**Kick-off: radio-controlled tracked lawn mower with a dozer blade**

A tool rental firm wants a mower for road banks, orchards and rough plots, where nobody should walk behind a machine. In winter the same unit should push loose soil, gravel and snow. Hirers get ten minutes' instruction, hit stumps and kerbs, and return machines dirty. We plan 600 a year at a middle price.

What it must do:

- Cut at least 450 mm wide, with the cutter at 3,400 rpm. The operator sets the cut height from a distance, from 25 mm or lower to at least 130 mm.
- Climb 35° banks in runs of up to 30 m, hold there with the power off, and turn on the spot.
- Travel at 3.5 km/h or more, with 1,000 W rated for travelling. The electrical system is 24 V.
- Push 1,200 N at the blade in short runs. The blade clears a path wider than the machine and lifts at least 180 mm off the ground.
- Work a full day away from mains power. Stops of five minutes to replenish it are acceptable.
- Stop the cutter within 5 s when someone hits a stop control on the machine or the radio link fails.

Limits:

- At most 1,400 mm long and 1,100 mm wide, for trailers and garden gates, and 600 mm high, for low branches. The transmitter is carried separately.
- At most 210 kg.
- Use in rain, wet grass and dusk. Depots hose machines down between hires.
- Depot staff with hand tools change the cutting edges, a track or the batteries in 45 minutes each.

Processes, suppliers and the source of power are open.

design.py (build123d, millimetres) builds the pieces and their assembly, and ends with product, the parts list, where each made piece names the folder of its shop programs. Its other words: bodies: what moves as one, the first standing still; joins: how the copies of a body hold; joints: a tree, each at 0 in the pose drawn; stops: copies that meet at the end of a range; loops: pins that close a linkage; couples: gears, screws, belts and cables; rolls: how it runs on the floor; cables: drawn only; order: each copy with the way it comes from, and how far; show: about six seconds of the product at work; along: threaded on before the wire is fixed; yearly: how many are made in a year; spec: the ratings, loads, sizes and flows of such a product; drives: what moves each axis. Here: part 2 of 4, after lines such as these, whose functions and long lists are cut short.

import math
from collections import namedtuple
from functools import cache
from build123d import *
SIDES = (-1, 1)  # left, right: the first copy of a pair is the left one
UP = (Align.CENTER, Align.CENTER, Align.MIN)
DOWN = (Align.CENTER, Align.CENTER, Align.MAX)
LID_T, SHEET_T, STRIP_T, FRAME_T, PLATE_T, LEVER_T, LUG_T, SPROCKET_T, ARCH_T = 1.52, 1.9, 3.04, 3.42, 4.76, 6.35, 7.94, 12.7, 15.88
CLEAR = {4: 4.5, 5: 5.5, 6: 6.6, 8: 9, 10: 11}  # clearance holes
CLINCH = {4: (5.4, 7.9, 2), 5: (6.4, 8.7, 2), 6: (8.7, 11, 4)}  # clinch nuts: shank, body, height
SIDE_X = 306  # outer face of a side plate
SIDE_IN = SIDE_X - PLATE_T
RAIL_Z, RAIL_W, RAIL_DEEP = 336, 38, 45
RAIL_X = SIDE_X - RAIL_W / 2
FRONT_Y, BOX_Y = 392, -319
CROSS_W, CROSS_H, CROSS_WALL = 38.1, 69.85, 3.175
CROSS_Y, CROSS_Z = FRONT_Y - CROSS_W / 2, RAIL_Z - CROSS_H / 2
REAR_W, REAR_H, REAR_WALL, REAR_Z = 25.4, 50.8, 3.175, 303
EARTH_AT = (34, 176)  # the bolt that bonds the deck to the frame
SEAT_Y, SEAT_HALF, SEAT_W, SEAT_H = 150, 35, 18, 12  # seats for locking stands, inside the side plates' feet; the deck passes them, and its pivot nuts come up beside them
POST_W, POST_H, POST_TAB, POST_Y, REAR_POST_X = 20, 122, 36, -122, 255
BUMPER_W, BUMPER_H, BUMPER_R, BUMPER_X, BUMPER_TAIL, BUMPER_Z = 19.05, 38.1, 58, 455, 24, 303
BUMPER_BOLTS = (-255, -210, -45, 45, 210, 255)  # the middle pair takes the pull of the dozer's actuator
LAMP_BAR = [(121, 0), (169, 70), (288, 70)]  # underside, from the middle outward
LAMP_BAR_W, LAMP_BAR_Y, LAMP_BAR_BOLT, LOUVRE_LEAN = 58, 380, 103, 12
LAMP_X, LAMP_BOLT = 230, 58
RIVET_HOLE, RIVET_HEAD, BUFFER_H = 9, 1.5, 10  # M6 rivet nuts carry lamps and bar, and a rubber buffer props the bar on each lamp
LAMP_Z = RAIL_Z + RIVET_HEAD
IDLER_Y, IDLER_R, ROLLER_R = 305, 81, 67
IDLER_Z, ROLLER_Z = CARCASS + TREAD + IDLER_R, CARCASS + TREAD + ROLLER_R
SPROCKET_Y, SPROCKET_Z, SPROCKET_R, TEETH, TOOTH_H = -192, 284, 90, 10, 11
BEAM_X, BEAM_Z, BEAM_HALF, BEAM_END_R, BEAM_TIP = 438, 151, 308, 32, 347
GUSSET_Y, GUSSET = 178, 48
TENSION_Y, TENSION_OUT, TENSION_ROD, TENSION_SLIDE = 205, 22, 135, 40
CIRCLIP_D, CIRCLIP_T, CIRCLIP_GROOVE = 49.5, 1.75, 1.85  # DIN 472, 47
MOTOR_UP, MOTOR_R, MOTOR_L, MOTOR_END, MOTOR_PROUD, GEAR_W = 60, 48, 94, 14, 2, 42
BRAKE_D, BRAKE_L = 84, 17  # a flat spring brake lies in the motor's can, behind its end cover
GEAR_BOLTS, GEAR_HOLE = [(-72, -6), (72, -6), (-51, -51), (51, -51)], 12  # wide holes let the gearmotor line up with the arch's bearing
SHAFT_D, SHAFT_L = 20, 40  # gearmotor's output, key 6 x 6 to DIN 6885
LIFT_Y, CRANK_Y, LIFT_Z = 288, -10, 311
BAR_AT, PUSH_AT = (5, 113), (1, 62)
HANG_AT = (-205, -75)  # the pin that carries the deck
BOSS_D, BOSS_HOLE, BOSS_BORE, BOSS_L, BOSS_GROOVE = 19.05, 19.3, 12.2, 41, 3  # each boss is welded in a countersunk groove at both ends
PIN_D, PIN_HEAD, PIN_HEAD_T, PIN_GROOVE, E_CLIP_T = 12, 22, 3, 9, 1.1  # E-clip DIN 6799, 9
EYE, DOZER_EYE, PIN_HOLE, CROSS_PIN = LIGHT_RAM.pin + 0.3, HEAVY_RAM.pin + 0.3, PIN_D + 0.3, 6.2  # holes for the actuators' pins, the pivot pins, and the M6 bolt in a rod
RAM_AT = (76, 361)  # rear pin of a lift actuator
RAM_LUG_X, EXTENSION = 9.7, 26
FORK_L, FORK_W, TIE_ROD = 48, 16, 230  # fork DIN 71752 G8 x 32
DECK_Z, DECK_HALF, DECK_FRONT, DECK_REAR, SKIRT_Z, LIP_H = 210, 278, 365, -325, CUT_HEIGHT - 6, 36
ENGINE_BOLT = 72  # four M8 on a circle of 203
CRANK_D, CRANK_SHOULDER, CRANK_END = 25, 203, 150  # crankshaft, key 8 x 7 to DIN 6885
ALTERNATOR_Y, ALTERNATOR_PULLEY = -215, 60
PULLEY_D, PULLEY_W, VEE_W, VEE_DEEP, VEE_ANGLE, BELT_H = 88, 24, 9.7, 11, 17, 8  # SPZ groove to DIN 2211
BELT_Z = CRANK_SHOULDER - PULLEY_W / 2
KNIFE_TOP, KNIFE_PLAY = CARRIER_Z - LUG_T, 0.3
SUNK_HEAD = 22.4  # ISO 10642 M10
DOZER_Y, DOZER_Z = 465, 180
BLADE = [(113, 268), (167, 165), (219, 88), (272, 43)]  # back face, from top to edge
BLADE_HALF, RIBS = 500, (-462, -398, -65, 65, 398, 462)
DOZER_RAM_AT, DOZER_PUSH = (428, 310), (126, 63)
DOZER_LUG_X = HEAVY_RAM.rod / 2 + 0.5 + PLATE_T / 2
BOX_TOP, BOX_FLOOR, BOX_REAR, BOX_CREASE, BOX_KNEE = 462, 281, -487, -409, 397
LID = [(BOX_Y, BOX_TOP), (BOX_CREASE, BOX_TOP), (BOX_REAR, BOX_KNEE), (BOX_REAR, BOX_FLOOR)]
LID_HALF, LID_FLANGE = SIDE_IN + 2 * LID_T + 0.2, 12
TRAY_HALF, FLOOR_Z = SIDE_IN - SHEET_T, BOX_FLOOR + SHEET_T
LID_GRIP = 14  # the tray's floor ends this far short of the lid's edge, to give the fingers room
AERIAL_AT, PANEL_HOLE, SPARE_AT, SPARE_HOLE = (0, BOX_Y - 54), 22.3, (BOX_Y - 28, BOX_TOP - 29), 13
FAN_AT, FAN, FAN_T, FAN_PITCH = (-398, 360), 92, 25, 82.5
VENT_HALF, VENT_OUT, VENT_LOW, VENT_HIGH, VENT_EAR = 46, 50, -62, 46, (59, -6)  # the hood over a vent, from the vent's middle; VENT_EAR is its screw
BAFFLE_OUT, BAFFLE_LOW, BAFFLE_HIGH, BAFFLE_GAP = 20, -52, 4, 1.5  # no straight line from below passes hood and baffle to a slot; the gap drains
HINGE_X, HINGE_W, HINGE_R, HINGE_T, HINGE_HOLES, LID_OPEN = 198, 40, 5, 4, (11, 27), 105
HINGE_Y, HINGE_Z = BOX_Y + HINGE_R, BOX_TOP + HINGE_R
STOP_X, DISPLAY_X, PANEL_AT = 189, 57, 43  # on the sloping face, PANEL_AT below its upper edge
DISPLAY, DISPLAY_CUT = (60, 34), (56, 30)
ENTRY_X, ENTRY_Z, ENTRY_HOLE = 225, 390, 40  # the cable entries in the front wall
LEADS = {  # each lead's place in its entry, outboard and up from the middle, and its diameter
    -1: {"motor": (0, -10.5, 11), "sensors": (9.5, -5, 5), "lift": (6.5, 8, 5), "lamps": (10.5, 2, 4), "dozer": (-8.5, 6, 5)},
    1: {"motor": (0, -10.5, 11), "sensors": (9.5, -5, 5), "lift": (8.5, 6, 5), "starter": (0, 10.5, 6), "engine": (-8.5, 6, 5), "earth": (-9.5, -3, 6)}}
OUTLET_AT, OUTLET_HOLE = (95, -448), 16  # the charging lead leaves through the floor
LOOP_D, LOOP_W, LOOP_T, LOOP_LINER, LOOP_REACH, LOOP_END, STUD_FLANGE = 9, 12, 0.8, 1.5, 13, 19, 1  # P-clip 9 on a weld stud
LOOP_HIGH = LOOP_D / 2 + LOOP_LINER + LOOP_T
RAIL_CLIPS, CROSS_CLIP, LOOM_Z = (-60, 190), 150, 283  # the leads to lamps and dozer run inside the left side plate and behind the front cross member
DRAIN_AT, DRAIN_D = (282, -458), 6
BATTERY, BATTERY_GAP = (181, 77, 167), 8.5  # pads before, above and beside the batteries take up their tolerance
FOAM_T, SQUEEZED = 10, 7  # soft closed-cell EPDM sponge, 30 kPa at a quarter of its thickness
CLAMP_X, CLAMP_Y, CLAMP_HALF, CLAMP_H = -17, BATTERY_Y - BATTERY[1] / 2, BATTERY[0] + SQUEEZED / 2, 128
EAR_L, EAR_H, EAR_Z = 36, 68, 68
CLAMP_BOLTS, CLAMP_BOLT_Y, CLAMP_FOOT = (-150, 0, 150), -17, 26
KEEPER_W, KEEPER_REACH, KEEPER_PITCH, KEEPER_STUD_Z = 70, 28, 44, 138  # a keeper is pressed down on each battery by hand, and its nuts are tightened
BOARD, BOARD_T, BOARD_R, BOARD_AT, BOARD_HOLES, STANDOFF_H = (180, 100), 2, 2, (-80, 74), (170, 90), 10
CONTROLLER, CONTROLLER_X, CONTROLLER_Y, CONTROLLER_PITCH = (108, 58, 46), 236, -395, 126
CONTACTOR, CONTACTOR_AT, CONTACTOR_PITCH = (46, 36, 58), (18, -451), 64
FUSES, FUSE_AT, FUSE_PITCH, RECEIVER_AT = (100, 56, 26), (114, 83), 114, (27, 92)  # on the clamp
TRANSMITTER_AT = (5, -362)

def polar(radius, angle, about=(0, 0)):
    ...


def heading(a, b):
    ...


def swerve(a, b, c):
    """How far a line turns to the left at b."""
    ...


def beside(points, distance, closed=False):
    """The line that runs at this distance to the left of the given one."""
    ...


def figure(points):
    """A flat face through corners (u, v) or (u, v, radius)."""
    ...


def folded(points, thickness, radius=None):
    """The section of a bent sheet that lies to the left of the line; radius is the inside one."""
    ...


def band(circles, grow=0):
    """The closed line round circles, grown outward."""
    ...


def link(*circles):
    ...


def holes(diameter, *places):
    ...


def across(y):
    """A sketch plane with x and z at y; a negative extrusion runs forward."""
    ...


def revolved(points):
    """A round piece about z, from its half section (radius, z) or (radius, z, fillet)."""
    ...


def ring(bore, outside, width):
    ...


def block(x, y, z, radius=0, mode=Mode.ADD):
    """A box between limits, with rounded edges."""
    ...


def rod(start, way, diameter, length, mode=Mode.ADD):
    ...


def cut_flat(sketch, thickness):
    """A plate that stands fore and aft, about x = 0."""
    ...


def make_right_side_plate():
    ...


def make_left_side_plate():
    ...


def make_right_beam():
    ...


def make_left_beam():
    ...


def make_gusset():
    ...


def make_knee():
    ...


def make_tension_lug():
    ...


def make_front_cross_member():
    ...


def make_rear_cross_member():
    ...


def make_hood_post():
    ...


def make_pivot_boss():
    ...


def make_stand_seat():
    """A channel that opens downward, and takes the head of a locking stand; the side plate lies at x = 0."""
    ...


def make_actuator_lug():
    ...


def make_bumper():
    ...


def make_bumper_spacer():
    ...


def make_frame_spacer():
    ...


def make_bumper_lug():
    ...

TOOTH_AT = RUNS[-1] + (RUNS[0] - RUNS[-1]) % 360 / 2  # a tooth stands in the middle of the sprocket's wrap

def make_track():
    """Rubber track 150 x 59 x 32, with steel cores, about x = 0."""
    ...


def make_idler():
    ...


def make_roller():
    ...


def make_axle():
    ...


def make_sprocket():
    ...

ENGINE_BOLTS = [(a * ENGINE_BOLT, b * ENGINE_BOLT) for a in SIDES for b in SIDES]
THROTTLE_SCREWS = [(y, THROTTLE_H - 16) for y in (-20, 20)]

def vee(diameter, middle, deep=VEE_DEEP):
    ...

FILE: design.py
def make_blade():
    with BuildPart() as blade:
        with BuildSketch(Plane.YZ):
            add(folded(BLADE, FRAME_T))
        extrude(amount=BLADE_HALF, both=True)
        corners = blade.edges().filter_by(GeomType.LINE).filter_by(lambda e: abs(e.length - FRAME_T) < 0.01).sort_by(Axis.Z)
        fillet(corners[-2:], 56)
        fillet(blade.edges().filter_by(GeomType.LINE).filter_by(lambda e: abs(e.length - FRAME_T) < 0.01).sort_by(Axis.Z)[:2], 8)
    return blade.part


# ---- Rear box

SLOPE = heading(LID[2], LID[1])
PANEL = Plane((0, *polar(-PANEL_AT, SLOPE, LID[1])), x_dir=(1, 0, 0), z_dir=(0, *polar(1, SLOPE + 90)))
HINGE_SCREWS_X = [side * HINGE_X + k * HINGE_HOLES[0] for side in SIDES for k in SIDES]
FAN_SCREWS = [(FAN_AT[0] + a * FAN_PITCH / 2, FAN_AT[1] + b * FAN_PITCH / 2) for a in SIDES for b in SIDES]
VENT_SCREWS = [(FAN_AT[0] + k * VENT_EAR[0], FAN_AT[1] + VENT_EAR[1]) for k in SIDES]
CLAMP_SCREWS = [(CLAMP_X + x, CLAMP_Y + CLAMP_BOLT_Y) for x in CLAMP_BOLTS]
UNIT_SCREWS = [(side * CONTROLLER_X, CONTROLLER_Y + k * CONTROLLER_PITCH / 2) for side in SIDES for k in SIDES] + [(CONTACTOR_AT[0] + k * CONTACTOR_PITCH / 2, CONTACTOR_AT[1]) for k in SIDES]
KEEPERS = [side * BATTERY[0] / 2 for side in SIDES]
CLAMP_STUDS = [(x + k * KEEPER_PITCH / 2, KEEPER_STUD_Z) for x in KEEPERS for k in SIDES] + [(FUSE_AT[0] + k * FUSE_PITCH / 2, FUSE_AT[1]) for k in SIDES]
STANDOFFS = [(BOARD_AT[0] + a * BOARD_HOLES[0] / 2, BOARD_AT[1] + b * BOARD_HOLES[1] / 2) for a in SIDES for b in SIDES]


def make_box_tray():
    rear = BOX_REAR + LID_T + 0.5
    with BuildPart() as tray:
        with BuildSketch(Plane.YZ):
            add(folded([(rear, BOX_FLOOR + 28), (rear + LID_GRIP, BOX_FLOOR), (BOX_Y, BOX_FLOOR), (BOX_Y, BOX_TOP - LID_T - 0.5)], SHEET_T))
        extrude(amount=TRAY_HALF, both=True)
        with BuildSketch(across(BOX_Y)):
            with Locations(*[(side * ENTRY_X, ENTRY_Z) for side in SIDES]):
                Circle(ENTRY_HOLE / 2)
            with Locations(*[(x, HINGE_Z - HINGE_HOLES[1]) for x in HINGE_SCREWS_X]):
                Circle(CLINCH[4][0] / 2)
        extrude(amount=SHEET_T, mode=Mode.SUBTRACT)
        with BuildSketch(Plane.XY.offset(BOX_FLOOR)):
            with Locations(*UNIT_SCREWS):
                Circle(CLINCH[5][0] / 2)
            with Locations(*CLAMP_SCREWS):
                Circle(CLEAR[5] / 2)
            with Locations(*[(side * DRAIN_AT[0], DRAIN_AT[1]) for side in SIDES]):
                Circle(DRAIN_D / 2)
            with Locations(OUTLET_AT):
                Circle(OUTLET_HOLE / 2)
        extrude(amount=SHEET_T, mode=Mode.SUBTRACT)
    return tray.part


def box_end(spare):
    top, crease, knee, foot = beside(LID, LID_T)
    with BuildSketch() as end:
        add(figure([top, (*crease, 6), (knee[0] + 0.5, knee[1] - 0.5, 6), (foot[0] + 0.5, foot[1]), (BOX_Y, BOX_FLOOR)]))
        with Locations(FAN_AT):
            for radius, span in ((39, 108), (29, 104), (19, 92), (9, 60)):
                for k in range(3):
                    SlotArc(CenterArc((0, 0), radius, 30 + 120 * k - span / 2 + 3, span - 6), 5, mode=Mode.SUBTRACT)
        holes(CLEAR[4], *FAN_SCREWS)
        holes(CLINCH[4][0], *VENT_SCREWS)
        if spare:
            holes(SPARE_HOLE, SPARE_AT)
    return cut_flat(end, SHEET_T)


def make_left_box_end():
    return box_end(False)


def make_right_box_end():
    return box_end(True)


def make_vent_hood():
    """Drawn about the vent's middle, with the box's end at y = 0 and y pointing away from it; it is open below."""
    bend, (x, z) = 2 * SHEET_T, VENT_EAR
    with BuildPart() as hood:
        with BuildSketch(Plane.XY.offset(VENT_LOW)):
            add(folded([(-VENT_HALF, 0), (-VENT_HALF, VENT_OUT), (VENT_HALF, VENT_OUT), (VENT_HALF, 0)], SHEET_T))
        extrude(amount=VENT_HIGH - VENT_LOW)
        for side in SIDES:  # room for the ears' bends, with a slit at each end
            block(sorted((side * (VENT_HALF - 1), side * (VENT_HALF + bend))), (-1, bend), (z - 21, z + 21), mode=Mode.SUBTRACT)
        with BuildSketch(Plane.XY.offset(z - 20)):
            add(folded([(VENT_HALF, bend), (VENT_HALF, 0), (x + 11, 0)], SHEET_T))
            mirror(about=Plane.YZ)
        extrude(amount=40)
        fillet(hood.edges().filter_by(Axis.Y).group_by(Axis.X)[0] + hood.edges().filter_by(Axis.Y).group_by(Axis.X)[-1], 4)
        for side in SIDES:
            rod((side * x, 0, z), (0, 1, 0), CLEAR[4], SHEET_T, Mode.SUBTRACT)
    return hood.part


def make_vent_hood_top():
    half, out = VENT_HALF + SHEET_T, VENT_OUT + SHEET_T
    with BuildPart() as top:
        with BuildSketch():
            add(figure([(-half, 0), (half, 0), (half, out, 2 * SHEET_T), (-half, out, 2 * SHEET_T)]))
        extrude(amount=SHEET_T)
    return top.part


def make_vent_baffle():
    with BuildPart() as baffle:
        with BuildSketch(Plane.YZ):
            add(folded([(BAFFLE_GAP, BAFFLE_LOW), (BAFFLE_OUT, BAFFLE_LOW), (BAFFLE_OUT, BAFFLE_HIGH)], SHEET_T))
        extrude(amount=VENT_HALF - 0.1, both=True)
    return baffle.part


def make_lid():
    bend = 2 * LID_T
    with BuildPart() as lid:
        with BuildSketch(Plane.YZ):
            add(folded(LID, LID_T))
        extrude(amount=LID_HALF - bend, both=True)
        for k, (a, b) in enumerate(zip(LID, LID[1:])):  # a flange down each side of each facet, mitred at the creases
            way, length = heading(a, b), math.dist(a, b)
            mitre = [math.tan(math.radians(swerve(*LID[j - 1:j + 2]) / 2)) if 0 < j < 3 else 0 for j in (k, k + 1)]
            gap = [bend * m + 1.5 * bool(m) for m in mitre]
            facet = Plane((0, *a), x_dir=(1, 0, 0), z_dir=(0, *polar(1, way)))
            with BuildSketch(facet.offset(gap[0])):
                add(folded([(LID_HALF, -bend), (LID_HALF, 0), (LID_HALF - bend, 0)], LID_T))
                mirror(about=Plane.YZ)
            extrude(amount=length - sum(gap), dir=facet.z_dir)
            for side in SIDES:
                with BuildSketch(Plane((side * LID_HALF, *a), x_dir=facet.z_dir, z_dir=(1, 0, 0))):
                    Polygon((gap[0], bend), (length - gap[1], bend), (length - gap[1] - mitre[1] * (LID_FLANGE - bend), LID_FLANGE),
                            (gap[0] + mitre[0] * (LID_FLANGE - bend), LID_FLANGE), align=None)
                extrude(amount=-side * LID_T)
        with BuildSketch(PANEL):
            with Locations((STOP_X, 0)):
                Circle(PANEL_HOLE / 2)  # for a 22 mm panel button
            with Locations((DISPLAY_X, 0)):
                Rectangle(*DISPLAY_CUT)
        extrude(amount=-LID_T, mode=Mode.SUBTRACT)
        with BuildSketch(Plane.XY.offset(BOX_TOP)):
            with Locations(*[(x, HINGE_Y - HINGE_HOLES[1]) for x in HINGE_SCREWS_X]):
                Circle(CLEAR[4] / 2)
            with Locations(AERIAL_AT):
                Circle(PANEL_HOLE / 2)
        extrude(amount=-LID_T, mode=Mode.SUBTRACT)
        with BuildSketch(across(BOX_REAR)):
            with Locations((0, BOX_FLOOR + 17)):
                SlotOverall(13, 8, rotation=90)
        extrude(amount=-LID_T, mode=Mode.SUBTRACT)
    return lid.part


def make_battery_clamp():
    """A wall on the box's floor, which stays in when the batteries come out, and carries board, fuses and keepers; the batteries lie toward +y."""
    half, top = CLAMP_HALF - STRIP_T, KEEPER_STUD_Z + 10
    with BuildPart() as clamp:
        with BuildSketch(Plane.YZ):
            add(folded([(-CLAMP_FOOT, 0), (0, 0), (0, CLAMP_H)], STRIP_T))
        extrude(amount=half, both=True)
        with BuildSketch(Plane.XZ):
            for x in KEEPERS:
                add(figure([(x - KEEPER_W / 2, CLAMP_H), (x + KEEPER_W / 2, CLAMP_H), (x + KEEPER_W / 2, top, 5), (x - KEEPER_W / 2, top, 5)]))
        extrude(amount=STRIP_T)
        with BuildSketch(Plane.XY.offset(EAR_Z)):
            add(folded([(half, -STRIP_T), (CLAMP_HALF + STRIP_T, -STRIP_T), (CLAMP_HALF + STRIP_T, EAR_L)], STRIP_T))
            mirror(about=Plane.YZ)
        extrude(amount=EAR_H / 2, both=True)
        for x in CLAMP_BOLTS:
            rod((x, CLAMP_BOLT_Y, 0), (0, 0, 1), CLINCH[5][0], STRIP_T, Mode.SUBTRACT)
        for d, places in ((4.2, STANDOFFS), (5, CLAMP_STUDS)):
            for x, z in places:
                rod((x, 0, z), (0, -1, 0), d, STRIP_T, Mode.SUBTRACT)
    return clamp.part


def make_battery_keeper():
    """An angle that hooks over a battery; its open slots drop over two studs at z = 0, and take up the battery's height. It lies on y = 0."""
    high = BATTERY[2] + SQUEEZED - KEEPER_STUD_Z
    with BuildPart() as keeper:
        with BuildSketch(Plane.YZ):
            add(folded([(0, -12), (0, high), (KEEPER_REACH, high)], SHEET_T))
        extrude(amount=KEEPER_W / 2, both=True)
        fillet(keeper.edges().filter_by(Axis.Y).group_by(Axis.Z)[0] + keeper.edges().filter_by(Axis.Z).group_by(Axis.Y)[-1], 4)
        with BuildSketch(Plane.XZ), Locations((0, -6)), GridLocations(KEEPER_PITCH, 0, 2, 1):
            SlotCenterToCenter(20, CLEAR[5], rotation=90)
        extrude(amount=SHEET_T, mode=Mode.SUBTRACT)
    return keeper.part


BATTERY_PAD = [(-32, -9, 4), (32, -9, 4), (32, 9, 4), (-32, 9, 4)]


def make_battery_pad():
    with BuildPart() as pad:
        with BuildSketch():
            add(figure(BATTERY_PAD))
        extrude(amount=FOAM_T)
    return pad.part


def make_control_board():
    with BuildPart() as board:
        with BuildSketch():
            RectangleRounded(*BOARD, BOARD_R)
            with GridLocations(*BOARD_HOLES, 2, 2):
                Circle(1.6, mode=Mode.SUBTRACT)
        extrude(amount=BOARD_T)
    return board.part


# ---- Bought units


def make_gear_case():
    """Gearmotor: the mounting face at x = 0, the output along +x, the motor above it and toward -x."""
    with BuildPart() as case:
        with BuildSketch(Plane.YZ):
            add(link((0, 0, 62), (0, MOTOR_UP, 19)))
        extrude(amount=GEAR_W)
        fillet(case.edges().group_by(Axis.X)[-1], 8)
        with BuildSketch(Plane.YZ):
            for at in GEAR_BOLTS:
                add(link((0, 0, 30), (*at, 11)))
            holes(8, *GEAR_BOLTS)
        extrude(amount=16)
        with BuildSketch(Plane.YZ.offset(-8)):
            with Locations((0, MOTOR_UP)):
                Circle(MOTOR_R + 3)
        extrude(amount=8 + MOTOR_PROUD)
        for angle in (45, 135):
            rod((0, *polar(MOTOR_R + 4, angle, (0, MOTOR_UP))), (1, 0, 0), 14, MOTOR_PROUD)
        rod((GEAR_W, 0, 0), (-1, 0, 0), 25.1, 30, Mode.SUBTRACT)
    return case.part


def make_motor_can():
    with BuildPart() as can:
        rod((-8, 0, MOTOR_UP), (-1, 0, 0), 2 * MOTOR_R, MOTOR_L - MOTOR_END - 8)
        rod((MOTOR_END - MOTOR_L, 0, MOTOR_UP), (1, 0, 0), BRAKE_D + 4, BRAKE_L + 1, Mode.SUBTRACT)
    return can.part


def make_motor_brake():
    with BuildPart() as brake:
        rod((MOTOR_END - MOTOR_L, 0, MOTOR_UP), (1, 0, 0), BRAKE_D, BRAKE_L)
    return brake.part


def make_motor_end():
    face = Plane((-MOTOR_L, 0, MOTOR_UP), x_dir=(0, 1, 0), z_dir=(1, 0, 0))
    with BuildPart() as end:
        rod(face.origin, face.z_dir, 2 * MOTOR_R, MOTOR_END)
        fillet(end.edges().group_by(Axis.X)[0], 3)
        with BuildSketch(face):
            Circle(MOTOR_R - 6)
            Circle(13, mode=Mode.SUBTRACT)
            with PolarLocations(MOTOR_R / 2, 16):
                Rectangle(MOTOR_R, 2.5, mode=Mode.SUBTRACT)
        extrude(amount=4, mode=Mode.SUBTRACT)
    return end.part


def keyed_shaft(section, key, middle, thread, deep, end):
    """A shaft along z with a key seat toward +x and a tapped end; key is (width, height, length, radius of its floor)."""
    with BuildPart() as shaft:
        add(revolved(section))
        with BuildSketch(Plane.YZ.offset(key[3])):
            with Locations((0, middle)):
                SlotOverall(key[2], key[0], rotation=90)
        extrude(amount=key[1], mode=Mode.SUBTRACT)
        rod((0, 0, end), (0, 0, -math.copysign(1, deep)), thread, abs(deep), Mode.SUBTRACT)
    return shaft.part


SHAFT_KEY, CRANK_KEY = (6, 6, 32, 6.5), (8, 7, 40, 8.5)
CRANK_KEY_Z = 177


def make_motor_shaft():
    r = SHAFT_D / 2
    return keyed_shaft([(0, -33.9), (12.5, -33.9), (12.5, 0), (r, 0), (r, SHAFT_L - 1), (r - 1, SHAFT_L), (0, SHAFT_L)], SHAFT_KEY, SHAFT_L / 2, 8, 22, SHAFT_L)


def make_crankshaft():
    r = CRANK_D / 2
    return keyed_shaft([(0, CRANK_END), (r - 1, CRANK_END), (r, CRANK_END + 1), (r, CRANK_SHOULDER), (15, CRANK_SHOULDER), (15, 300), (0, 300)], CRANK_KEY, CRANK_KEY_Z, 10, -34, CRANK_END)


def parallel_key(width, height, length):
    with BuildPart() as key:
        with BuildSketch():
            SlotOverall(length, width)
        extrude(amount=height)
        chamfer(key.edges().filter_by(Plane.XY), 0.3)
    return key.part


# The engine's parts are drawn about its crankshaft, at the height at which they stand.
CASE_TOP, CROWN, CROWN_R, FILLER_AT, DIPSTICK_AT, STARTER_AT, SOLENOID_AT = 384, 496, 450, (-90, -125), (122, -2), (122, 54), (60, 0, 368)
SHROUD = [(-130, -98, 6), (130, -98, 6), (126, 90, 400), (112, 190, 30), (0, 236, 160), (-112, 190, 30), (-126, 90, 400)]
INTAKE = [(122, -58), (116, 60), (92, 140), (58, 130), (48, 92), (62, 30), (84, -20)]  # the right honeycomb, in plan


def crown(x, y):
    return CROWN - CROWN_R + math.sqrt(CROWN_R ** 2 - x ** 2 - (y - 10) ** 2)


def within(point, corners):
    return abs(sum((heading(point, b) - heading(point, a) + 180) % 360 - 180 for a, b in zip(corners, corners[1:] + corners[:1]))) > 180


def make_crankcase():
    with BuildPart() as case:
        with BuildSketch(Plane.XY.offset(DECK_Z)):
            Circle(104)
            with Locations(*ENGINE_BOLTS):
                Circle(14)
            holes(8, *ENGINE_BOLTS)
        extrude(amount=22)
        add(revolved([(0, DECK_Z), (84, DECK_Z), (92, 275), (96, 275), (96, 283), (90, 283), (86, 345, 14), (40, 350), (40, CASE_TOP), (0, CASE_TOP)]))
        for angle in range(0, 360, 45):
            rod((*polar(94, angle + 22), 266), (0, 0, 1), 14, 26)  # the bolts of the sump's joint
        block((-34, 34), (60, 222), (268, 342), 6)
        for y in range(100, 215, 11):
            block((-54, 54), (y, y + 4), (252, 358))  # cooling fins
        block((-50, 50), (214, 226), (258, 352), 4)
        rod((-34, 170, 335), (-1, 0, 0), 30, 40)  # inlet
        rod((34, 170, 335), (1, 0, 0), 32, 66)  # exhaust
        rod((*STARTER_AT, 250), (0, 0, 1), 50, 14)
        block((60, STARTER_AT[0]), (34, 74), (250, 264))
        rod((*DIPSTICK_AT, 236), (0, 0, 1), 26, 122)
        block((70, DIPSTICK_AT[0]), (-14, 10), (236, 258))
        rod((0, 0, DECK_Z), (0, 0, 1), 30.1, 90.1, Mode.SUBTRACT)
    return case.part


def make_rocker_cover():
    with BuildPart() as cover:
        with BuildSketch(across(226)):
            with Locations((0, 305)):
                RectangleRounded(92, 86, 14)
        extrude(amount=-4)
        with BuildSketch(across(230)):
            with Locations((0, 305)):
                RectangleRounded(70, 76, 16)
        extrude(amount=-22)
        fillet(cover.edges().group_by(Axis.Y)[-1], 8)
    return cover.part


def make_shroud():
    dome = Plane((0, 10, CROWN - CROWN_R), z_dir=(1, 0, 0), x_dir=(0, 0, -1))
    with BuildPart() as sunk:  # the honeycombs lie in sunken fields, and a groove runs along the spine
        with BuildSketch(Plane.XY.offset(460)):
            add(figure([(*p, 6) for p in beside(INTAKE, -4, closed=True)]))
            mirror(about=Plane.YZ)
            with Locations((0, 140)):
                SlotOverall(140, 3, rotation=90)
        extrude(amount=40)
        add(Solid.make_sphere(CROWN_R - 1.5, dome), mode=Mode.SUBTRACT)
    with BuildPart() as shroud:
        with BuildSketch(Plane.XY.offset(432)):
            add(figure(SHROUD))
            Circle(140)
            Polygon((-131, -160), (131, -160), (131, 240), (-131, 240), align=None, mode=Mode.INTERSECT)
        extrude(amount=CROWN - 432)
        add(Solid.make_sphere(CROWN_R, dome), mode=Mode.INTERSECT)
        add(sunk.part, mode=Mode.SUBTRACT)
        for z, size in ((CASE_TOP, 0.9), (432, 0.97)):  # the fan housing under the cover
            with BuildSketch(Plane.XY.offset(z)):
                add(figure([(x * size, y * size + 2, r * size) for x, y, r in SHROUD]))
        loft(ruled=True)
        rod((0, 0, 426), (0, 0, 1), 250, 7)
        block((-125, 125), (-78, 36), (398, 403), 2)  # a ledge along each side
        block((-140, 140), (-140, 240), (CROWN - 5, CROWN + 5), mode=Mode.SUBTRACT)
        rod((0, 0, CROWN - 12), (0, 0, 1), 86, 9)  # the round plate over the recoil starter
        add(Pos(0, 0, CROWN - 3.6) * ring(72, 75, 1), mode=Mode.SUBTRACT)
        with BuildSketch(Plane.XY.offset(CROWN - 19)):  # air slots round the plate and along the spine
            for radius in (52, 61):
                for start in (195, 285):
                    SlotArc(CenterArc((0, 0), radius, start, 60), 4.5)
            with Locations((0, 76)), GridLocations(24, 13, 2, 4):
                Rectangle(16, 6)
        extrude(amount=19, mode=Mode.SUBTRACT)
        for y in range(-124, -70, 13):
            block((-14, 14), (y, y + 8), (crown(0, y) - 8, CROWN), mode=Mode.SUBTRACT)
        for side in SIDES:  # the creases that frame the spine, and the shoulders behind the honeycombs
            with BuildSketch(Plane.XY.offset(458)):
                add(figure([(side * 24, -150), (side * 24, -122), (side * 70, -84, 20), (side * 112, -80), (side * 126, -104), (side * 110, -150)]))
            extrude(amount=40, mode=Mode.SUBTRACT)
        for x in range(-36, 37, 12):
            block((x - 3, x + 3), (190, 240), (398, 420), mode=Mode.SUBTRACT)
        rod((*FILLER_AT, 410), (0, 0, 1), 70, 120, Mode.SUBTRACT)
        rod((*DIPSTICK_AT, CASE_TOP), (0, 0, 1), 56, 22, Mode.SUBTRACT)
        cells = [(50 + 10 * (i + j % 2 / 2), -60 + 8.7 * j) for i in range(9) for j in range(27)]
        add([Solid.extrude(Pos(side * x, y, crown(x, y) - 9) * Face(Wire.make_polygon([polar(4.6, 30 + 60 * k) for k in range(6)])), (0, 0, 14))
             for x, y in cells if within((x, y), INTAKE) for side in SIDES], mode=Mode.SUBTRACT)
    return shroud.part


def make_starter_grip():
    with BuildPart() as grip:
        rod((88, -108, 458), (0, 0, 1), 18, 12)
        with BuildSketch(Plane((90, -152, 468), x_dir=(1, 0, 0), z_dir=(0, 1, 0))):
            Ellipse(8, 6)
        with BuildSketch(Plane((88, -108, 478.5), x_dir=(1, 0, 0), z_dir=(0, 1, 0))):
            Ellipse(13, 11)
        with BuildSketch(Plane((86, -70, 491), x_dir=(1, 0, 0), z_dir=(0, 1, 0))):
            Ellipse(9, 6)
        loft()
    return grip.part


def make_fuel_tank():
    with BuildPart() as tank:
        block((-128, 92), (-160, -84), (335, 426), 16)
        with BuildSketch(Plane.XY.offset(376)), Locations((-18, -122)):
            RectangleRounded(223, 79, 17)  # the seam
        extrude(amount=4)
        block((-135, 135), (-101, -80), (CASE_TOP, 440), mode=Mode.SUBTRACT)
        rod((0, 0, 330), (0, 0, 1), 173, 54, Mode.SUBTRACT)
        rod((*FILLER_AT, 415), (0, 0, 1), 48, 18)
        rod((*FILLER_AT, 415), (0, 0, 1), 42, 55)
    return tank.part


def make_tank_bracket():
    with BuildPart() as bracket:
        block((-132, -129.5), (-138, -92), (340, 392))
        for z in (352, 380):
            rod((-132, -124, z), (-1, 0, 0), 13, 1.2)
            with BuildSketch(Plane.YZ.offset(-132)), Locations((-124, z)):
                RegularPolygon(5.7, 6)
            extrude(amount=-6)
    return bracket.part


def make_brake_solenoid():
    """It lies under the flywheel, and holds the brake's lever off while it has current."""
    x, y, z = SOLENOID_AT
    with BuildPart() as solenoid:
        block((x - 20, x + 14), (y - 20, y + 20), (z - 12, z + 12), 2)
        rod((x, y - 20, z), (0, -1, 0), 10, 18)
    return solenoid.part


def make_fuel_cap():
    with BuildPart() as cap:
        add(revolved([(0, 0), (28, 0), (28, 10), (33, 10), (33, 30, 5), (20, 32), (0, 32)]))
        for k in range(12):
            rod((*polar(37, 30 * k), 10), (0, 0, 1), 13, 24, Mode.SUBTRACT)
    return cap.part


def make_oil_cap():
    with BuildPart() as cap:
        add(revolved([(0, 0), (23, 0), (23, 14, 4), (0, 16)]))
        block((-4, 4), (-21, 21), (8, 30), 3.5)
    return cap.part


def make_starter_motor():
    return revolved([(0, 0), (28, 0), (28, 8), (27, 8), (27, 96), (29, 96), (29, 104, 3), (0, 104)])


def make_silencer():
    with BuildPart() as silencer:
        block((100, 194), (92, 204), (290, 380), 14)
        with BuildSketch(Plane.XY.offset(284)):  # the cage
            with Locations((152, 148)):
                RectangleRounded(104, 126, 10)
        extrude(amount=CASE_TOP - 284)
        for z in (292, 324, 356):
            block((90, 210), (96, 200), (z, z + 22), mode=Mode.SUBTRACT)
            block((112, 192), (80, 216), (z, z + 22), mode=Mode.SUBTRACT)
        block((100, 194), (92, 204), (290, 380), 14)
        for x in range(112, 190, 20):
            block((x, x + 11), (96, 200), (381, 390), mode=Mode.SUBTRACT)
    return silencer.part


def make_air_cleaner():
    with BuildPart() as cleaner:
        block((-205, -150), (58, 200), (288, 412), 14)
        block((-172, -167), (56, 202), (286, 414), 2)  # the lid's joint
        for y in (85, 160):
            block((-182, -158), (y, y + 16), (408, 418), 2)  # its catches
        block((-206, -200), (100, 160), (345, 357), 2)
    return cleaner.part


def make_carburettor():
    with BuildPart() as carburettor:
        rod((-74, 170, 335), (-1, 0, 0), 36, 76)
        block((-142, -100), (120, 188), (316, 354), 5)
        rod((-121, 140, 282), (0, 0, 1), 44, 36)  # float bowl
        rod((-121, 140, 350), (0, 0, 1), 10, 22)
        block((-140, -112), (60, 146), (366, 369))  # governor and choke levers
        block((-140, -136), (20, 76), (300, 369))
        rod((-138, 34, 312), (-1, 0, 0), 22, 14)
    return carburettor.part


def make_alternator():
    """It stands on z = 0."""
    with BuildPart() as case:
        add(revolved([(8.6, 0), (40, 0), (55, 14), (55, 44), (53, 44), (53, 62), (55, 62), (55, 106, 8), (24, 106), (22, 112), (0, 112), (0, 60), (8.6, 60)]))
        with BuildSketch():
            SlotCenterToCenter(2 * ENGINE_BOLT, 26)
            holes(8, (-ENGINE_BOLT, 0), (ENGINE_BOLT, 0))
            holes(17.2, (0, 0))
        extrude(amount=22)
        with BuildSketch(Plane.XY.offset(106)):
            with PolarLocations(39, 10):
                SlotOverall(16, 7)
        extrude(amount=-8, mode=Mode.SUBTRACT)
        rod((24, 24, 96), (0, 0, 1), 10, 30)  # output stud
        rod((-50, 0, 53), (-1, 0, 0), 8, 14)  # earth stud
    return case.part


def make_alternator_rotor():
    mid, r = BELT_Z - DECK_Z, ALTERNATOR_PULLEY / 2
    return revolved([(0, mid - 14), (11, mid - 14), (11, mid - 7), (r, mid - 7), *vee(ALTERNATOR_PULLEY, mid), (r, mid + 7), (8.5, mid + 7), (8.5, 59.9), (0, 59.9)])


def make_belt():
    path = band([(0, 0, PULLEY_D / 2), (0, ALTERNATOR_Y, ALTERNATOR_PULLEY / 2)])
    with BuildPart() as belt:
        with BuildSketch(Plane(path @ 0, x_dir=(path % 0).cross(Vector(0, 0, 1)), z_dir=-(path % 0))):
            add(figure(vee(0, 0, BELT_H)))
        sweep(path=path)
    return belt.part


def make_throttle():
    """Hand throttle; its mounting face is x = 0, its screws lie on z = 0."""
    with BuildPart() as throttle:
        block((-16, 0), (-30, 30), (-16, 17))
        block((-20, 6), (-34, 34), (17, 20))
        rod((-8, 0, 20), (0, -0.35, 1), 6, 34)
        block((-10, -6), (-5, 5), (17, 24))
        add(Solid.make_sphere(13, Plane((-8, -13, 57))))
        for y, _ in THROTTLE_SCREWS:
            rod((0, y, 0), (-1, 0, 0), 5, 12, Mode.SUBTRACT)
    return throttle.part


def motor_axis(size):
    return (size.tube + size.motor) / 2 + 4

def actuator_gearbox(size):
    """Linear actuator: the rear pin lies along x, the rod points to +y, the motor lies above it."""
    up, r = motor_axis(size), size.pin + 2
    with BuildPart() as gearbox:
        with BuildSketch(across(16)):
            with Locations((0, up / 2)):
                SlotCenterToCenter(up, size.motor + 1, rotation=90)
        extrude(amount=-22)
        fillet(gearbox.edges().group_by(Axis.Y)[0], 4)
        with BuildSketch(across(16)):  # the sunk heads of the cover's screws
            with Locations((0, up - 8)), GridLocations(size.motor / 2, 24, 2, 2):
                Circle(3.5)
                Circle(2.7, mode=Mode.SUBTRACT)
        extrude(amount=-2, mode=Mode.SUBTRACT)
        with BuildSketch(Plane.YZ):
            add(figure([(-r, -r, r - 1), (18, -r), (18, r), (-r, r, r - 1)]))
            holes(size.pin + 0.3, (0, 0))
        extrude(amount=size.eye / 2, both=True)
    return gearbox.part


def actuator_motor(size):
    with BuildPart() as motor:
        rod((0, 38, motor_axis(size)), (0, 1, 0), size.motor, 72)
        fillet(motor.edges().group_by(Axis.Y)[-1], 4)
    return motor.part


def actuator_tube(size, end):
    with BuildPart() as tube:
        with BuildSketch(across(38)):
            RectangleRounded(size.tube, size.tube + 3, 6)
            with GridLocations(size.tube, 9, 2, 3):
                Rectangle(2, 2, mode=Mode.SUBTRACT)
        extrude(amount=46 - end)
        with BuildSketch(across(end - 8)):
            RectangleRounded(size.tube, size.tube + 5, 6)
        extrude(amount=-8)
        rod((0, 38, 0), (0, 1, 0), size.rod + 0.2, end, Mode.SUBTRACT)
    return tube.part


def actuator_rod(size, closed, pin):
    """Its origin is the front pin."""
    with BuildPart() as ram:
        rod((0, 38 - closed, 0), (0, 1, 0), size.rod, closed - 38 + size.rod / 2)
        chamfer(ram.edges().group_by(Axis.Y)[-1], 1)
        rod((-size.rod, 0, 0), (1, 0, 0), pin, 2 * size.rod, Mode.SUBTRACT)
    return ram.part


def make_fork():
    """The pin lies along x, the tapped shank points to +y."""
    with BuildPart() as fork:
        block((-FORK_W / 2, FORK_W / 2), (-10, FORK_L - 12), (-FORK_W / 2, FORK_W / 2))
        chamfer(fork.edges().filter_by(Axis.X).group_by(Axis.Y)[0], 4)
        rod((0, FORK_L - 12, 0), (0, 1, 0), 14, 12)
        block((-4, 4), (-10, 32), (-FORK_W, FORK_W), mode=Mode.SUBTRACT)
        rod((-FORK_W, 0, 0), (1, 0, 0), EYE, 2 * FORK_W, Mode.SUBTRACT)
        rod((0, 0, 0), (0, 1, 0), 8, FORK_L, Mode.SUBTRACT)
    return fork.part


def lamp(side):
    """Work lamp on its foot, which points outboard."""
    with BuildPart() as body:
        block((-48, 48), (-22, 17), (13, LAMP_BAR[2][1] - 0.9 * BUFFER_H), 4)
        block((-14, 14), (-10, 10), (-RIVET_HEAD, 16))
        with BuildSketch():
            with Locations((side * LAMP_BOLT / 2, 0)):
                SlotCenterToCenter(LAMP_BOLT, 20)
            holes(CLEAR[6], (side * LAMP_BOLT, 0))
        extrude(amount=2.5)
    return body.part


def make_lamp_lens():
    with BuildPart() as lens:
        block((-42, 42), (17, 19), (19, 55))
    return lens.part


def hinge_leaf(fixed):
    """Friction hinge with a stop, along x, shut round a corner: the moving leaf lies toward -y, the fixed one hangs down."""
    r, t, third = HINGE_R, HINGE_T, HINGE_W / 6
    plate = lambda start: figure([(-38, -r), (start, -r), (start, t - r), (-38, t - r)] if not fixed else [(-r, -38), (t - r, -38), (t - r, start), (-r, start)])
    with BuildPart() as leaf:
        with BuildSketch(Plane.YZ):
            add(plate(-r - 1.6))
        extrude(amount=HINGE_W / 2, both=True)
        for a, b in [(-third, third)] if fixed else [(-HINGE_W / 2, -third - 0.2), (third + 0.2, HINGE_W / 2)]:
            with BuildSketch(Plane.YZ.offset(a)):
                Circle(r)
                add(plate(0))
                if fixed:
                    add(figure([(-11, t - r), (0, t - r), (0, 4), (-11, 2)]), rotation=-LID_OPEN)  # the stop
            extrude(amount=b - a)
        rod((-HINGE_W / 2, 0, 0), (1, 0, 0), 5, HINGE_W, Mode.ADD if fixed else Mode.SUBTRACT)
        for side in SIDES:
            at, way = ((-r, -HINGE_HOLES[1]), (0, 1, 0)) if fixed else ((-HINGE_HOLES[1], -r), (0, 0, 1))
            rod((side * HINGE_HOLES[0], *at), way, CLEAR[4], t, Mode.SUBTRACT)
    return leaf.part


def make_stop_body():
    with BuildPart() as body:
        add(revolved([(0, -13), (11, -13), (11, 0), (14.75, 0), (14.75, 13, 1.2), (9.2, 13), (9.2, 2), (0, 2)]))
    return body.part


def make_stop_head():
    return revolved([(0, 8), (9, 8), (9, 20), (20, 20, 1.5), (20, 31, 4), (11, 33), (11, 32), (0, 32)])


def make_stop_nut():
    return revolved([(11, -LID_T), (14.5, -LID_T), (14.5, -LID_T - 6), (11, -LID_T - 6)])


def make_stop_contacts():
    with BuildPart() as contacts:
        block((-19, 19), (-10, 10), (-47, -13), 1.5)
    return contacts.part


def make_display():
    (w, h), (cut_w, cut_h) = DISPLAY, DISPLAY_CUT
    with BuildPart() as display:
        with BuildSketch():
            RectangleRounded(w, h, 3)
        extrude(amount=2.5)
        Box(cut_w - 0.4, cut_h - 0.4, 18, align=DOWN)
        with BuildSketch(Plane.XZ):  # the catches behind the panel
            Polygon((cut_w / 2 - 1, -LID_T), (cut_w / 2 + 0.5, -LID_T), (cut_w / 2 - 1, -10), align=None)
            mirror(about=Plane.YZ)
        extrude(amount=5, both=True)
        block((-21, 21), (-7, 10), (1.5, 2.5), mode=Mode.SUBTRACT)
        for x in (-12, 0, 12):
            block((x - 4, x + 4), (-14, -10), (2, 3.2), 0.5)  # keys
    return display.part


def make_display_glass():
    with BuildPart() as glass:
        block((-21, 21), (-7, 10), (1.5, 2.3))
    return glass.part


def make_fan():
    with BuildPart() as fan:
        with BuildSketch():
            RectangleRounded(FAN, FAN, 5)
            holes(FAN - 3, (0, 0))
            with GridLocations(FAN_PITCH, FAN_PITCH, 2, 2):
                Circle(CLEAR[4] / 2, mode=Mode.SUBTRACT)
        extrude(amount=FAN_T)
        Cylinder(17, 3, align=UP)
        for angle in (0, 90):
            Box(FAN - 2, 4, 3, rotation=(0, 0, angle), align=UP)
    return fan.part


def make_fan_rotor():
    with BuildPart() as rotor:
        rod((0, 0, 3), (0, 0, 1), 34, FAN_T - 4)
        with Locations((0, 0, 14)), PolarLocations(29, 7):
            Box(27, 22, 1.2, rotation=(40, 0, 0))
    return rotor.part


def make_battery():
    x, y, z = BATTERY
    with BuildPart() as battery:
        block((-x / 2, x / 2), (-y / 2, y / 2), (0, z), 3)
        for side in SIDES:
            with Locations((side * (x / 2 - 12), 12 - y / 2, z)):
                Box(24, 24, 18, align=DOWN, mode=Mode.SUBTRACT)
            rod((side * (x / 2 - 12), 12 - y / 2, z - 18), (0, 0, 1), 12, 6)  # terminal
    return battery.part


def eared_unit(size, pitch, radius=2):
    """A case with a fixing ear at each end of x."""
    with BuildPart() as unit:
        with BuildSketch():
            SlotCenterToCenter(pitch, 16)
            holes(CLEAR[5], (-pitch / 2, 0), (pitch / 2, 0))
        extrude(amount=SHEET_T)
        block((-size[0] / 2, size[0] / 2), (-size[1] / 2, size[1] / 2), (0, size[2]), radius)
    return unit.part


def make_motor_controller():
    with BuildPart() as controller:
        add(eared_unit(CONTROLLER, CONTROLLER_PITCH))
        for y in range(-24, 25, 8):
            block((-54, 54), (y - 2, y + 2), (39, 46), mode=Mode.SUBTRACT)
    return controller.part


def make_contactor():
    with BuildPart() as contactor:
        add(eared_unit(CONTACTOR, CONTACTOR_PITCH, 5))
        for side in SIDES:
            rod((0, side * 10, CONTACTOR[2]), (0, 0, 1), 6, 12)
    return contactor.part


def make_receiver():
    with BuildPart() as receiver:
        block((-14, 14), (-24, 24), (0, 14), 2)
    return receiver.part


def make_aerial():
    """A low dome on a threaded neck, for a 22 mm hole."""
    return revolved([(0, -8), (11, -8), (11, 0), (14, 0), (14, 7, 5), (0, 7)])


def make_aerial_nut():
    with BuildPart() as part:
        hexagon(26, 2.5)
        Cylinder(11, 10, mode=Mode.SUBTRACT)
    return part.part


def make_hole_plug():
    r = SPARE_HOLE / 2 - 0.05
    with BuildPart() as plug:
        add(revolved([(0, 1.5), (8.25, 1.5, 0.8), (8.25, 0), (r, 0), (r, -SHEET_T), (r + 0.4, -SHEET_T - 0.4), (r - 0.5, -9.5), (r - 1.1, -9.5), (r - 1.1, 0), (0, 0)]))
        for angle in (0, 90):
            with Locations((0, 0, -0.8)):
                Box(2 * SPARE_HOLE, 1.6, 9, rotation=(0, 0, angle), align=DOWN, mode=Mode.SUBTRACT)
    return plug.part


def grommet(hole, bore, lip):
    """For a 2 mm panel, whose outer face is z = 0."""
    r, out, edge = hole / 2, hole / 2 + lip, 0.4 * lip
    return revolved([(bore / 2, lip), (out, lip, edge), (out, 0, edge), (r, 0), (r, -2), (out, -2, edge), (out, -2 - lip, edge), (bore / 2, -2 - lip)])


def cable_entry(side):
    """A split rubber plate that grips each lead; z points forward."""
    with BuildPart() as entry:
        add(grommet(ENTRY_HOLE, 0, 3))
        for out, up, d in LEADS[side].values():
            rod((side * out, -up, 3), (0, 0, -1), d, 8, Mode.SUBTRACT)
    return entry.part


def make_p_clip_band():
    """The leads run along y above x = 0."""
    r, bend, upper = LOOP_HIGH - LOOP_T / 2, 1.5 + LOOP_T / 2, 1.5 * LOOP_T + 0.2
    fall = math.degrees(math.asin((LOOP_HIGH - upper - bend) / (r + bend)))
    knee = polar(r + bend, fall)[0]
    with BuildPart() as clip:
        with BuildLine(Plane.XZ) as path:
            Line((LOOP_END, LOOP_T / 2), (0, LOOP_T / 2))
            CenterArc((0, LOOP_HIGH), r, -90, -270 - fall)
            CenterArc((knee, upper + bend), bend, 180 - fall, 90 + fall)
            Line((knee, upper), (LOOP_END, upper))
        with BuildSketch(Plane((LOOP_END, 0, LOOP_T / 2), x_dir=(0, 1, 0), z_dir=(-1, 0, 0))):
            Rectangle(LOOP_W, LOOP_T)
        sweep(path=path.line)
        rod((LOOP_REACH, 0, -1), (0, 0, 1), 5.3, 4, Mode.SUBTRACT)
        fillet(clip.edges().filter_by(Axis.Z).group_by(Axis.X)[-1], 0.4 * LOOP_W)
    return clip.part


def make_p_clip_liner():
    with BuildPart() as liner:
        with BuildSketch(Plane.YZ) as channel:
            with Locations((0, LOOP_LINER / 2)):
                Rectangle(LOOP_W + 2.4, 2 * LOOP_T + LOOP_LINER)
            with Locations((0, LOOP_T / 2)):
                Rectangle(LOOP_W + 0.1, LOOP_T + 0.1, mode=Mode.SUBTRACT)
            with Locations((0, -0.5)):
                Rectangle(LOOP_W - 4, 1.2, mode=Mode.SUBTRACT)
        extrude(amount=5.03)
        revolve(channel.sketch, axis=Axis((0, 0, LOOP_HIGH), (0, 1, 0)), revolution_arc=283)
        split(bisect_by=Plane.XY)
    return liner.part


RIM_Z, PANEL_Z, GUARD_TOP = 90, 98, 160  # heights on the transmitter
STICKS, TOGGLES, STRAP_X = [(-74, -12), (74, -12)], [(x, 38) for x in (-88, -64, -40, 40, 64, 88)], (-54, 54)


def rounded_loft(rows, mode=Mode.ADD):
    corners = lambda x, y, r: [(-x, -y, r), (x, -y, r), (x, y, r), (-x, y, r)]
    loft([Pos(0, 0, z) * figure(corners(length / 2, width / 2, radius)) for z, length, width, radius in rows], ruled=True, mode=mode)


@cache
def make_transmitter_case():
    with BuildPart() as case:
        rounded_loft([(RIM_Z, 216, 116, 26), (PANEL_Z + 6, 218, 118, 26), (GUARD_TOP - 20, 268, 140, 40), (GUARD_TOP, 274, 142, 42)])
        rounded_loft([(PANEL_Z, 200, 100, 19), (PANEL_Z + 6, 200, 100, 19), (GUARD_TOP - 20, 238, 116, 27), (GUARD_TOP, 242, 118, 28)], Mode.SUBTRACT)
        with BuildSketch(Plane.XZ):  # the guard dips between the handles
            add(figure([(-40, PANEL_Z + 6, 22), (40, PANEL_Z + 6, 22), (74, GUARD_TOP, 22), (150, GUARD_TOP), (150, 200), (-150, 200), (-150, GUARD_TOP), (-74, GUARD_TOP, 22)]))
        extrude(amount=80, both=True, mode=Mode.SUBTRACT)
        with BuildSketch(Plane.XZ):  # and is open under them
            add(figure([(80, PANEL_Z + 2, 4), (150, PANEL_Z + 2), (150, GUARD_TOP - 21), (104, GUARD_TOP - 21, 6)]))
            mirror(about=Plane.YZ)
        extrude(amount=80, both=True, mode=Mode.SUBTRACT)
        rounded_loft([(0, 196, 88, 18), (RIM_Z, 208, 108, 23)])
        for side in SIDES:
            with Locations((side * 104, 0, 0)):
                Box(24, 36, 28, align=UP, mode=Mode.SUBTRACT)
            for y in (-18, 0, 18):
                rod((side * 121, y, GUARD_TOP - 19), (side, 0, 0), 11, 11)  # finger ridges
        block((-40, 40), (-30, 30), (0, 8), mode=Mode.SUBTRACT)  # the battery's bay
    return case.part


def make_transmitter_panel():
    with BuildPart() as panel:
        with BuildSketch(Plane.XY.offset(PANEL_Z)):
            RectangleRounded(198, 98, 18)
        extrude(amount=1)
        for at in TOGGLES:
            rod((*at, PANEL_Z), (0, 0, 1), 12, 8)
            rod((*at, PANEL_Z + 6), (0, 0.2, 1), 4, 18)
    return panel.part


def make_transmitter_stick():
    return revolved([(0, 0), (23, 0), (23, 3), (18, 3), (17, 6), (13, 6), (12, 9), (8, 9), (7, 20), (9, 22), (9, 30), (12, 36), (12, 40, 2), (0, 41)])


def make_transmitter_button():
    return revolved([(0, 0), (9, 0), (9, 8), (13, 8), (13, 18, 3), (0, 19)])


def make_transmitter_knob():
    with BuildPart() as knob:
        add(revolved([(0, 0), (8, 0), (7, 14, 1.5), (0, 14)]))
        for k in range(8):
            rod((*polar(8.4, 45 * k), 3), (0, 0, 1), 3, 12, Mode.SUBTRACT)
    return knob.part


def make_transmitter_screw():
    return revolved([(0, 0), (3, 0), (3, 2, 1.5), (0, 2)])


def make_transmitter_strap():
    """Webbing with two gathered elastic ends, clipped to the rear of the case."""
    def gathered(points):
        line, rings = Edge.make_spline(points), 26
        return Solid.make_loft([Wire.make_circle(9 if k % 2 else 7, Plane(line @ (k / rings), z_dir=line % (k / rings))) for k in range(rings + 1)], ruled=True)

    with BuildPart() as strap:
        for x in STRAP_X:
            block((x - 14, x + 14), (-64, -58), (76, 102), 1.5)
        add(gathered([(-54, -69, 82), (-76, -68, 58), (-112, -58, 40), (-140, -32, 32)]))
        add(gathered([(54, -69, 82), (30, -70, 44), (-10, -72, 8), (-70, -68, 2), (-118, -48, 12), (-140, -30, 19)]))
        with BuildSketch(Plane.XY.offset(11)):
            add(folded([(-134, -38), (-176, 8), (-232, 36)], 4, 30))
        extrude(amount=36)
        with BuildSketch(Plane.XY.offset(10.5)):  # slider and buckle
            with Locations(Location((-166, -6, 0), (0, 0, 42)), Location((-230, 33, 0), (0, 0, 63))):
                RectangleRounded(10, 9, 2)
        extrude(amount=40)
        add(make_transmitter_case(), mode=Mode.SUBTRACT)
    return strap.part


# ---- Standard parts

PITCH = {3: 0.5, 4: 0.7, 5: 0.8, 6: 1, 8: 1.25, 10: 1.5}
FLATS = {4: 7, 5: 8, 6: 10, 8: 13, 10: 16}
NUT_H = {4: (3.2, 5), 5: (4.7, 6.2), 6: (5.2, 7), 8: (6.8, 9.2), 10: (8.4, 11.4)}  # plain, and with a nylon ring
FLANGED = {6: (10, 6.6, 14.2, 1.1), 8: (13, 8.1, 18, 1.2), 10: (15, 9.2, 22.3, 1.5)}  # DIN 6921: flats, height, flange, its edge
DOMED = {3: (5.7, 1.65), 4: (7.6, 2.2), 5: (9.5, 2.75)}


def hexagon(flats, height):
    extrude(figure([polar(flats / math.sqrt(3), 60 * k) for k in range(6)]), amount=height)


def shank(d, length):
    tip = 0.6 * PITCH[d]
    return revolved([(0, 0), (d / 2, 0), (d / 2, tip - length), (d / 2 - tip, -length), (0, -length)])


@cache
def flange_bolt(d, length):
    flats, high, flange, edge = FLANGED[d]
    with BuildPart() as bolt:
        hexagon(flats, high)
        add([revolved([(0, 0), (flange / 2, 0), (flange / 2, edge), (flats / 2, edge + 0.22 * (flange - flats)), (0, high / 2)]), shank(d, length)])
    return bolt.part


@cache
def hex_bolt(d, length):
    with BuildPart() as bolt:
        hexagon(FLATS[d], 0.66 * d)
        add(shank(d, length))
    return bolt.part


def make_carriage_bolt():
    with BuildPart() as bolt:
        Box(10.2, 10.2, 4, align=DOWN)
        add([revolved([(0, 0), (12, 0), (12, 1), (7, 5, 12), (0, 5)]), shank(10, 25)])
    return bolt.part


def make_sunk_screw():
    with BuildPart() as screw:
        hexagon(6, -4.4)
        socket = screw.part
        add([revolved([(0, 0), (SUNK_HEAD / 2, 0), (5, 5 - SUNK_HEAD / 2), (0, 5 - SUNK_HEAD / 2)]), shank(10, 35)])
        add(socket, mode=Mode.SUBTRACT)
    return screw.part


@cache
def button_screw(d, length):
    head, high = DOMED[d]
    with BuildPart() as screw:
        hexagon(0.6 * d, high)
        socket = screw.part.moved(Pos(0, 0, high / 3))
        add([revolved([(0, 0), (head / 2, 0), (head / 2, 0.8 * high, 0.6 * high), (0.4 * d, high), (0, high)]), shank(d, length)])
        add(socket, mode=Mode.SUBTRACT)
    return screw.part


@cache
def nut(d, locking=True):
    plain, tall = NUT_H[d]
    with BuildPart() as part:
        hexagon(FLATS[d], plain)
        if locking:
            add(revolved([(0, plain), (0.47 * FLATS[d], plain), (0.4 * FLATS[d], tall), (0, tall)]))
        Cylinder(d / 2, 3 * tall, mode=Mode.SUBTRACT)
    return part.part


def make_flange_nut():
    flats, _, flange, edge = FLANGED[10]
    with BuildPart() as part:
        add(nut(10))
        add(revolved([(5, 0), (flange / 2, 0), (flange / 2, edge), (5, edge + 0.22 * (flange - 10))]))
    return part.part


def make_circlip():
    r = CIRCLIP_D / 2
    with BuildPart() as clip:
        with BuildSketch():
            Circle(r)
            holes(CIRCLIP_D - 7, (0, -0.9))
            with Locations((-6.2, 3.9 - r), (6.2, 3.9 - r)):
                Circle(2.9)
                Circle(1.25, mode=Mode.SUBTRACT)
            Rectangle(7.3, CIRCLIP_D, align=(Align.CENTER, Align.MAX), mode=Mode.SUBTRACT)
        extrude(amount=CIRCLIP_T)
    return clip.part


def make_e_clip():
    with BuildPart() as clip:
        with BuildSketch():
            Circle(9.25)
            holes(PIN_GROOVE, (0, 0))
            Rectangle(7.6, 20, align=(Align.CENTER, Align.MAX), mode=Mode.SUBTRACT)
        extrude(amount=E_CLIP_T)
    return clip.part


def clinch_nut(d):
    neck, body, high = CLINCH[d]
    return revolved([(d / 2, -0.9), (neck / 2, -0.9), (neck / 2, 0), (body / 2, 0), (body / 2, high), (d / 2, high)])


def make_rivet_nut():
    return revolved([(3.6, RIVET_HEAD), (6.5, RIVET_HEAD), (6.5, 0), (RIVET_HOLE / 2, 0), (RIVET_HOLE / 2, -16.5), (3, -16.5), (3, -10), (3.6, -10)])


def make_weld_stud():
    return revolved([(0, 0), (3.25, 0), (3.25, STUD_FLANGE), (2.5, STUD_FLANGE), (2.5, 10), (0, 10)])


def make_clinch_stud():
    return revolved([(0, 0), (2.5, 0), (2.5, 11.4), (1.9, 12), (0, 12)])


def make_buffer():
    return revolved([(0, 0), (10, 0), (8.4, -BUFFER_H), (0, -BUFFER_H)])


# ---- Places


def outboard(side, x, y, z):
    """On that side of the machine, with the piece's z pointing outboard."""
    return Pos(side * x, y, z) * Rot(0, side * 90, 0)


def inboard(side, x, y, z):
    return Pos(side * x, y, z) * Rot(0, -side * 90, 0)


def handed(side, x, y, z):
    """On that side of the machine, upright, with the piece's x pointing outboard."""
    return Pos(side * x, y, z) * Rot(0, 0, 90 - 90 * side)


def facing(way, x, y, z):
    """With the piece's z pointing forward (1) or rearward (-1)."""
    return Pos(x, y, z) * Rot(-way * 90, 0, 0)


def hanging(x, y, z):
    return Pos(x, y, z) * Rot(180, 0, 0)


def on_drive(side, x):
    """On the sprocket's axis, with z outboard and x toward the tooth that is in mid wrap."""
    return Plane((side * x, SPROCKET_Y, SPROCKET_Z), x_dir=(0, *polar(1, TOOTH_AT)), z_dir=(side, 0, 0)).location


def aimed(x, start, end):
    """At start, with y toward end."""
    return Pos(x, *start) * Rot(heading(start, end), 0, 0)


WHEELS = [(side, y, z) for side in SIDES for y, z in ((-IDLER_Y, IDLER_Z), (0, ROLLER_Z), (IDLER_Y, IDLER_Z))]
CORNERS = [(side, end) for side in SIDES for end in SIDES]  # left rear, left front, right rear, right front
PIVOTS = [(side, y) for side in SIDES for y in (CRANK_Y, LIFT_Y)]
LIFT_PUSH, CRANK_PUSH = ((y + PUSH_AT[0], LIFT_Z + PUSH_AT[1]) for y in (LIFT_Y, CRANK_Y))
HANG_Z = LIFT_Z + HANG_AT[1]
DOZER_PIN = (DOZER_Y + DOZER_PUSH[0], DOZER_Z + DOZER_PUSH[1])
LIFT_RAMS = [aimed(side * RAIL_X, RAM_AT, LIFT_PUSH) for side in SIDES]
DOZER_RAM = aimed(0, DOZER_RAM_AT, DOZER_PIN)
LIFT_OUT, DOZER_OUT = math.dist(RAM_AT, LIFT_PUSH) - EXTENSION, math.dist(DOZER_RAM_AT, DOZER_PIN)
DOZER_PINS = [DOZER_RAM_AT, DOZER_PIN]
STUDS = [*[Plane((-SIDE_IN, y, LOOM_Z - LOOP_REACH), x_dir=(0, 0, -1), z_dir=(1, 0, 0)).location for y in RAIL_CLIPS],
         *[Plane((side * CROSS_CLIP, FRONT_Y - CROSS_W, LOOM_Z + LOOP_REACH), x_dir=(0, 0, 1), z_dir=(0, -1, 0)).location for side in SIDES]]
FANS = [inboard(1, x, *FAN_AT) for x in (FAN_T - TRAY_HALF, TRAY_HALF)]  # both blow to the right: in at one vent, out at the other
VENTS = [Pos(s * SIDE_IN, *FAN_AT) * Rot(0, 0, -90 * s) for s in SIDES]
ON_CLAMP = Pos(CLAMP_X, CLAMP_Y, FLOOR_Z)
ON_FUSES = ON_CLAMP * facing(-1, FUSE_AT[0], -STRIP_T, FUSE_AT[1])
KNIFE_SEAT = KNIFE_TOP - PLATE_T - 2 * KNIFE_PLAY
ON_LID = Pos(*TRANSMITTER_AT, BOX_TOP)
LOUVRE_AT = (LAMP_BAR[2][0], LAMP_BAR_Y + LAMP_BAR_W / 2 - 9, LAMP_Z + LAMP_BAR[2][1] / 2 + 1)

if __name__ == "__main__":
    track, idler, roller, axle, sprocket = make_track(), make_idler(), make_roller(), make_axle(), make_sprocket()
    assembly = Compound(children=[
        Pos(-SIDE_X, 0, 0) * make_left_side_plate(),  # Left side plate-1
        Pos(SIDE_X, 0, 0) * make_right_side_plate(),  # Right side plate-1
        Pos(-SIDE_X, 0, 0) * make_left_beam(),  # Left track beam-1
        Pos(SIDE_X, 0, 0) * make_right_beam(),  # Right track beam-1
        Pos(0, CROSS_Y, CROSS_Z) * make_front_cross_member(),  # Front cross member-1
        Pos(0, BOX_Y + REAR_W / 2, REAR_Z) * make_rear_cross_member(),  # Rear cross member-1
        *[handed(s, SIDE_X, GUSSET_Y, BEAM_Z) * make_gusset() for s in SIDES],  # Gusset
        *[handed(s, SIDE_IN, BOX_Y + REAR_W / 2, REAR_Z - REAR_H / 2) * make_knee() for s in SIDES],  # Knee
        *[handed(s, BEAM_X, e * TENSION_Y, IDLER_Z) * make_tension_lug() for s, e in CORNERS],  # Tension lug
        *[outboard(s, RAIL_X - BOSS_L / 2, y, LIFT_Z) * make_pivot_boss() for s, y in PIVOTS],  # Pivot boss
        *[Pos(s * RAIL_X + k * RAM_LUG_X, *RAM_AT) * make_actuator_lug() for s, k in CORNERS],  # Actuator lug
        *[handed(s, SIDE_IN, e * SEAT_Y, IDLER_Z - BEAM_END_R) * make_stand_seat() for s, e in CORNERS],  # Stand seat
        *[Pos(s * RAIL_X, POST_Y, RAIL_Z) * make_hood_post() for s in SIDES],  # Hood post
        *[handed(-1, -s * REAR_POST_X, BOX_Y + REAR_W - 11.5, REAR_Z + REAR_H / 2) * make_hood_post() for s in SIDES],  # Hood post
        *[outboard(s, SIDE_X, *EARTH_AT) * flange_bolt(6, 16) for s in SIDES],  # Earth bolt
        *[inboard(s, SIDE_IN, *EARTH_AT) * nut(6) for s in SIDES],  # Earth nut
        *[at * make_weld_stud() for at in STUDS],  # Clip stud
        *[at * Pos(-LOOP_REACH, 0, STUD_FLANGE) * make_p_clip_band() for at in STUDS],  # P-clip band
        *[at * Pos(-LOOP_REACH, 0, STUD_FLANGE) * make_p_clip_liner() for at in STUDS],  # P-clip liner
        *[at * Pos(0, 0, STUD_FLANGE + 2 * LOOP_T + 0.2) * nut(5) for at in STUDS],  # Clip nut
        make_box_tray(),  # Box tray-1
        Pos(SHEET_T / 2 - SIDE_IN, 0, 0) * make_left_box_end(),  # Left box end-1
        Pos(SIDE_IN - SHEET_T / 2, 0, 0) * make_right_box_end(),  # Right box end-1
        Pos(0, FRONT_Y + BUMPER_W / 2, BUMPER_Z) * make_bumper(),  # Bumper-1
        *[Pos(s * DOZER_LUG_X, *DOZER_RAM_AT) * make_bumper_lug() for s in SIDES],  # Bumper lug
        *[facing(1, x, FRONT_Y, BUMPER_Z) * make_bumper_spacer() for x in BUMPER_BOLTS],  # Bumper spacer
        *[facing(-1, x, FRONT_Y, BUMPER_Z) * make_frame_spacer() for x in BUMPER_BOLTS],  # Frame spacer
        *[facing(1, x, FRONT_Y + BUMPER_W, BUMPER_Z) * hex_bolt(10, 70) for x in BUMPER_BOLTS],  # Bumper bolt
        *[facing(-1, x, FRONT_Y - CROSS_W, BUMPER_Z) * nut(10) for x in BUMPER_BOLTS],  # Bumper nut
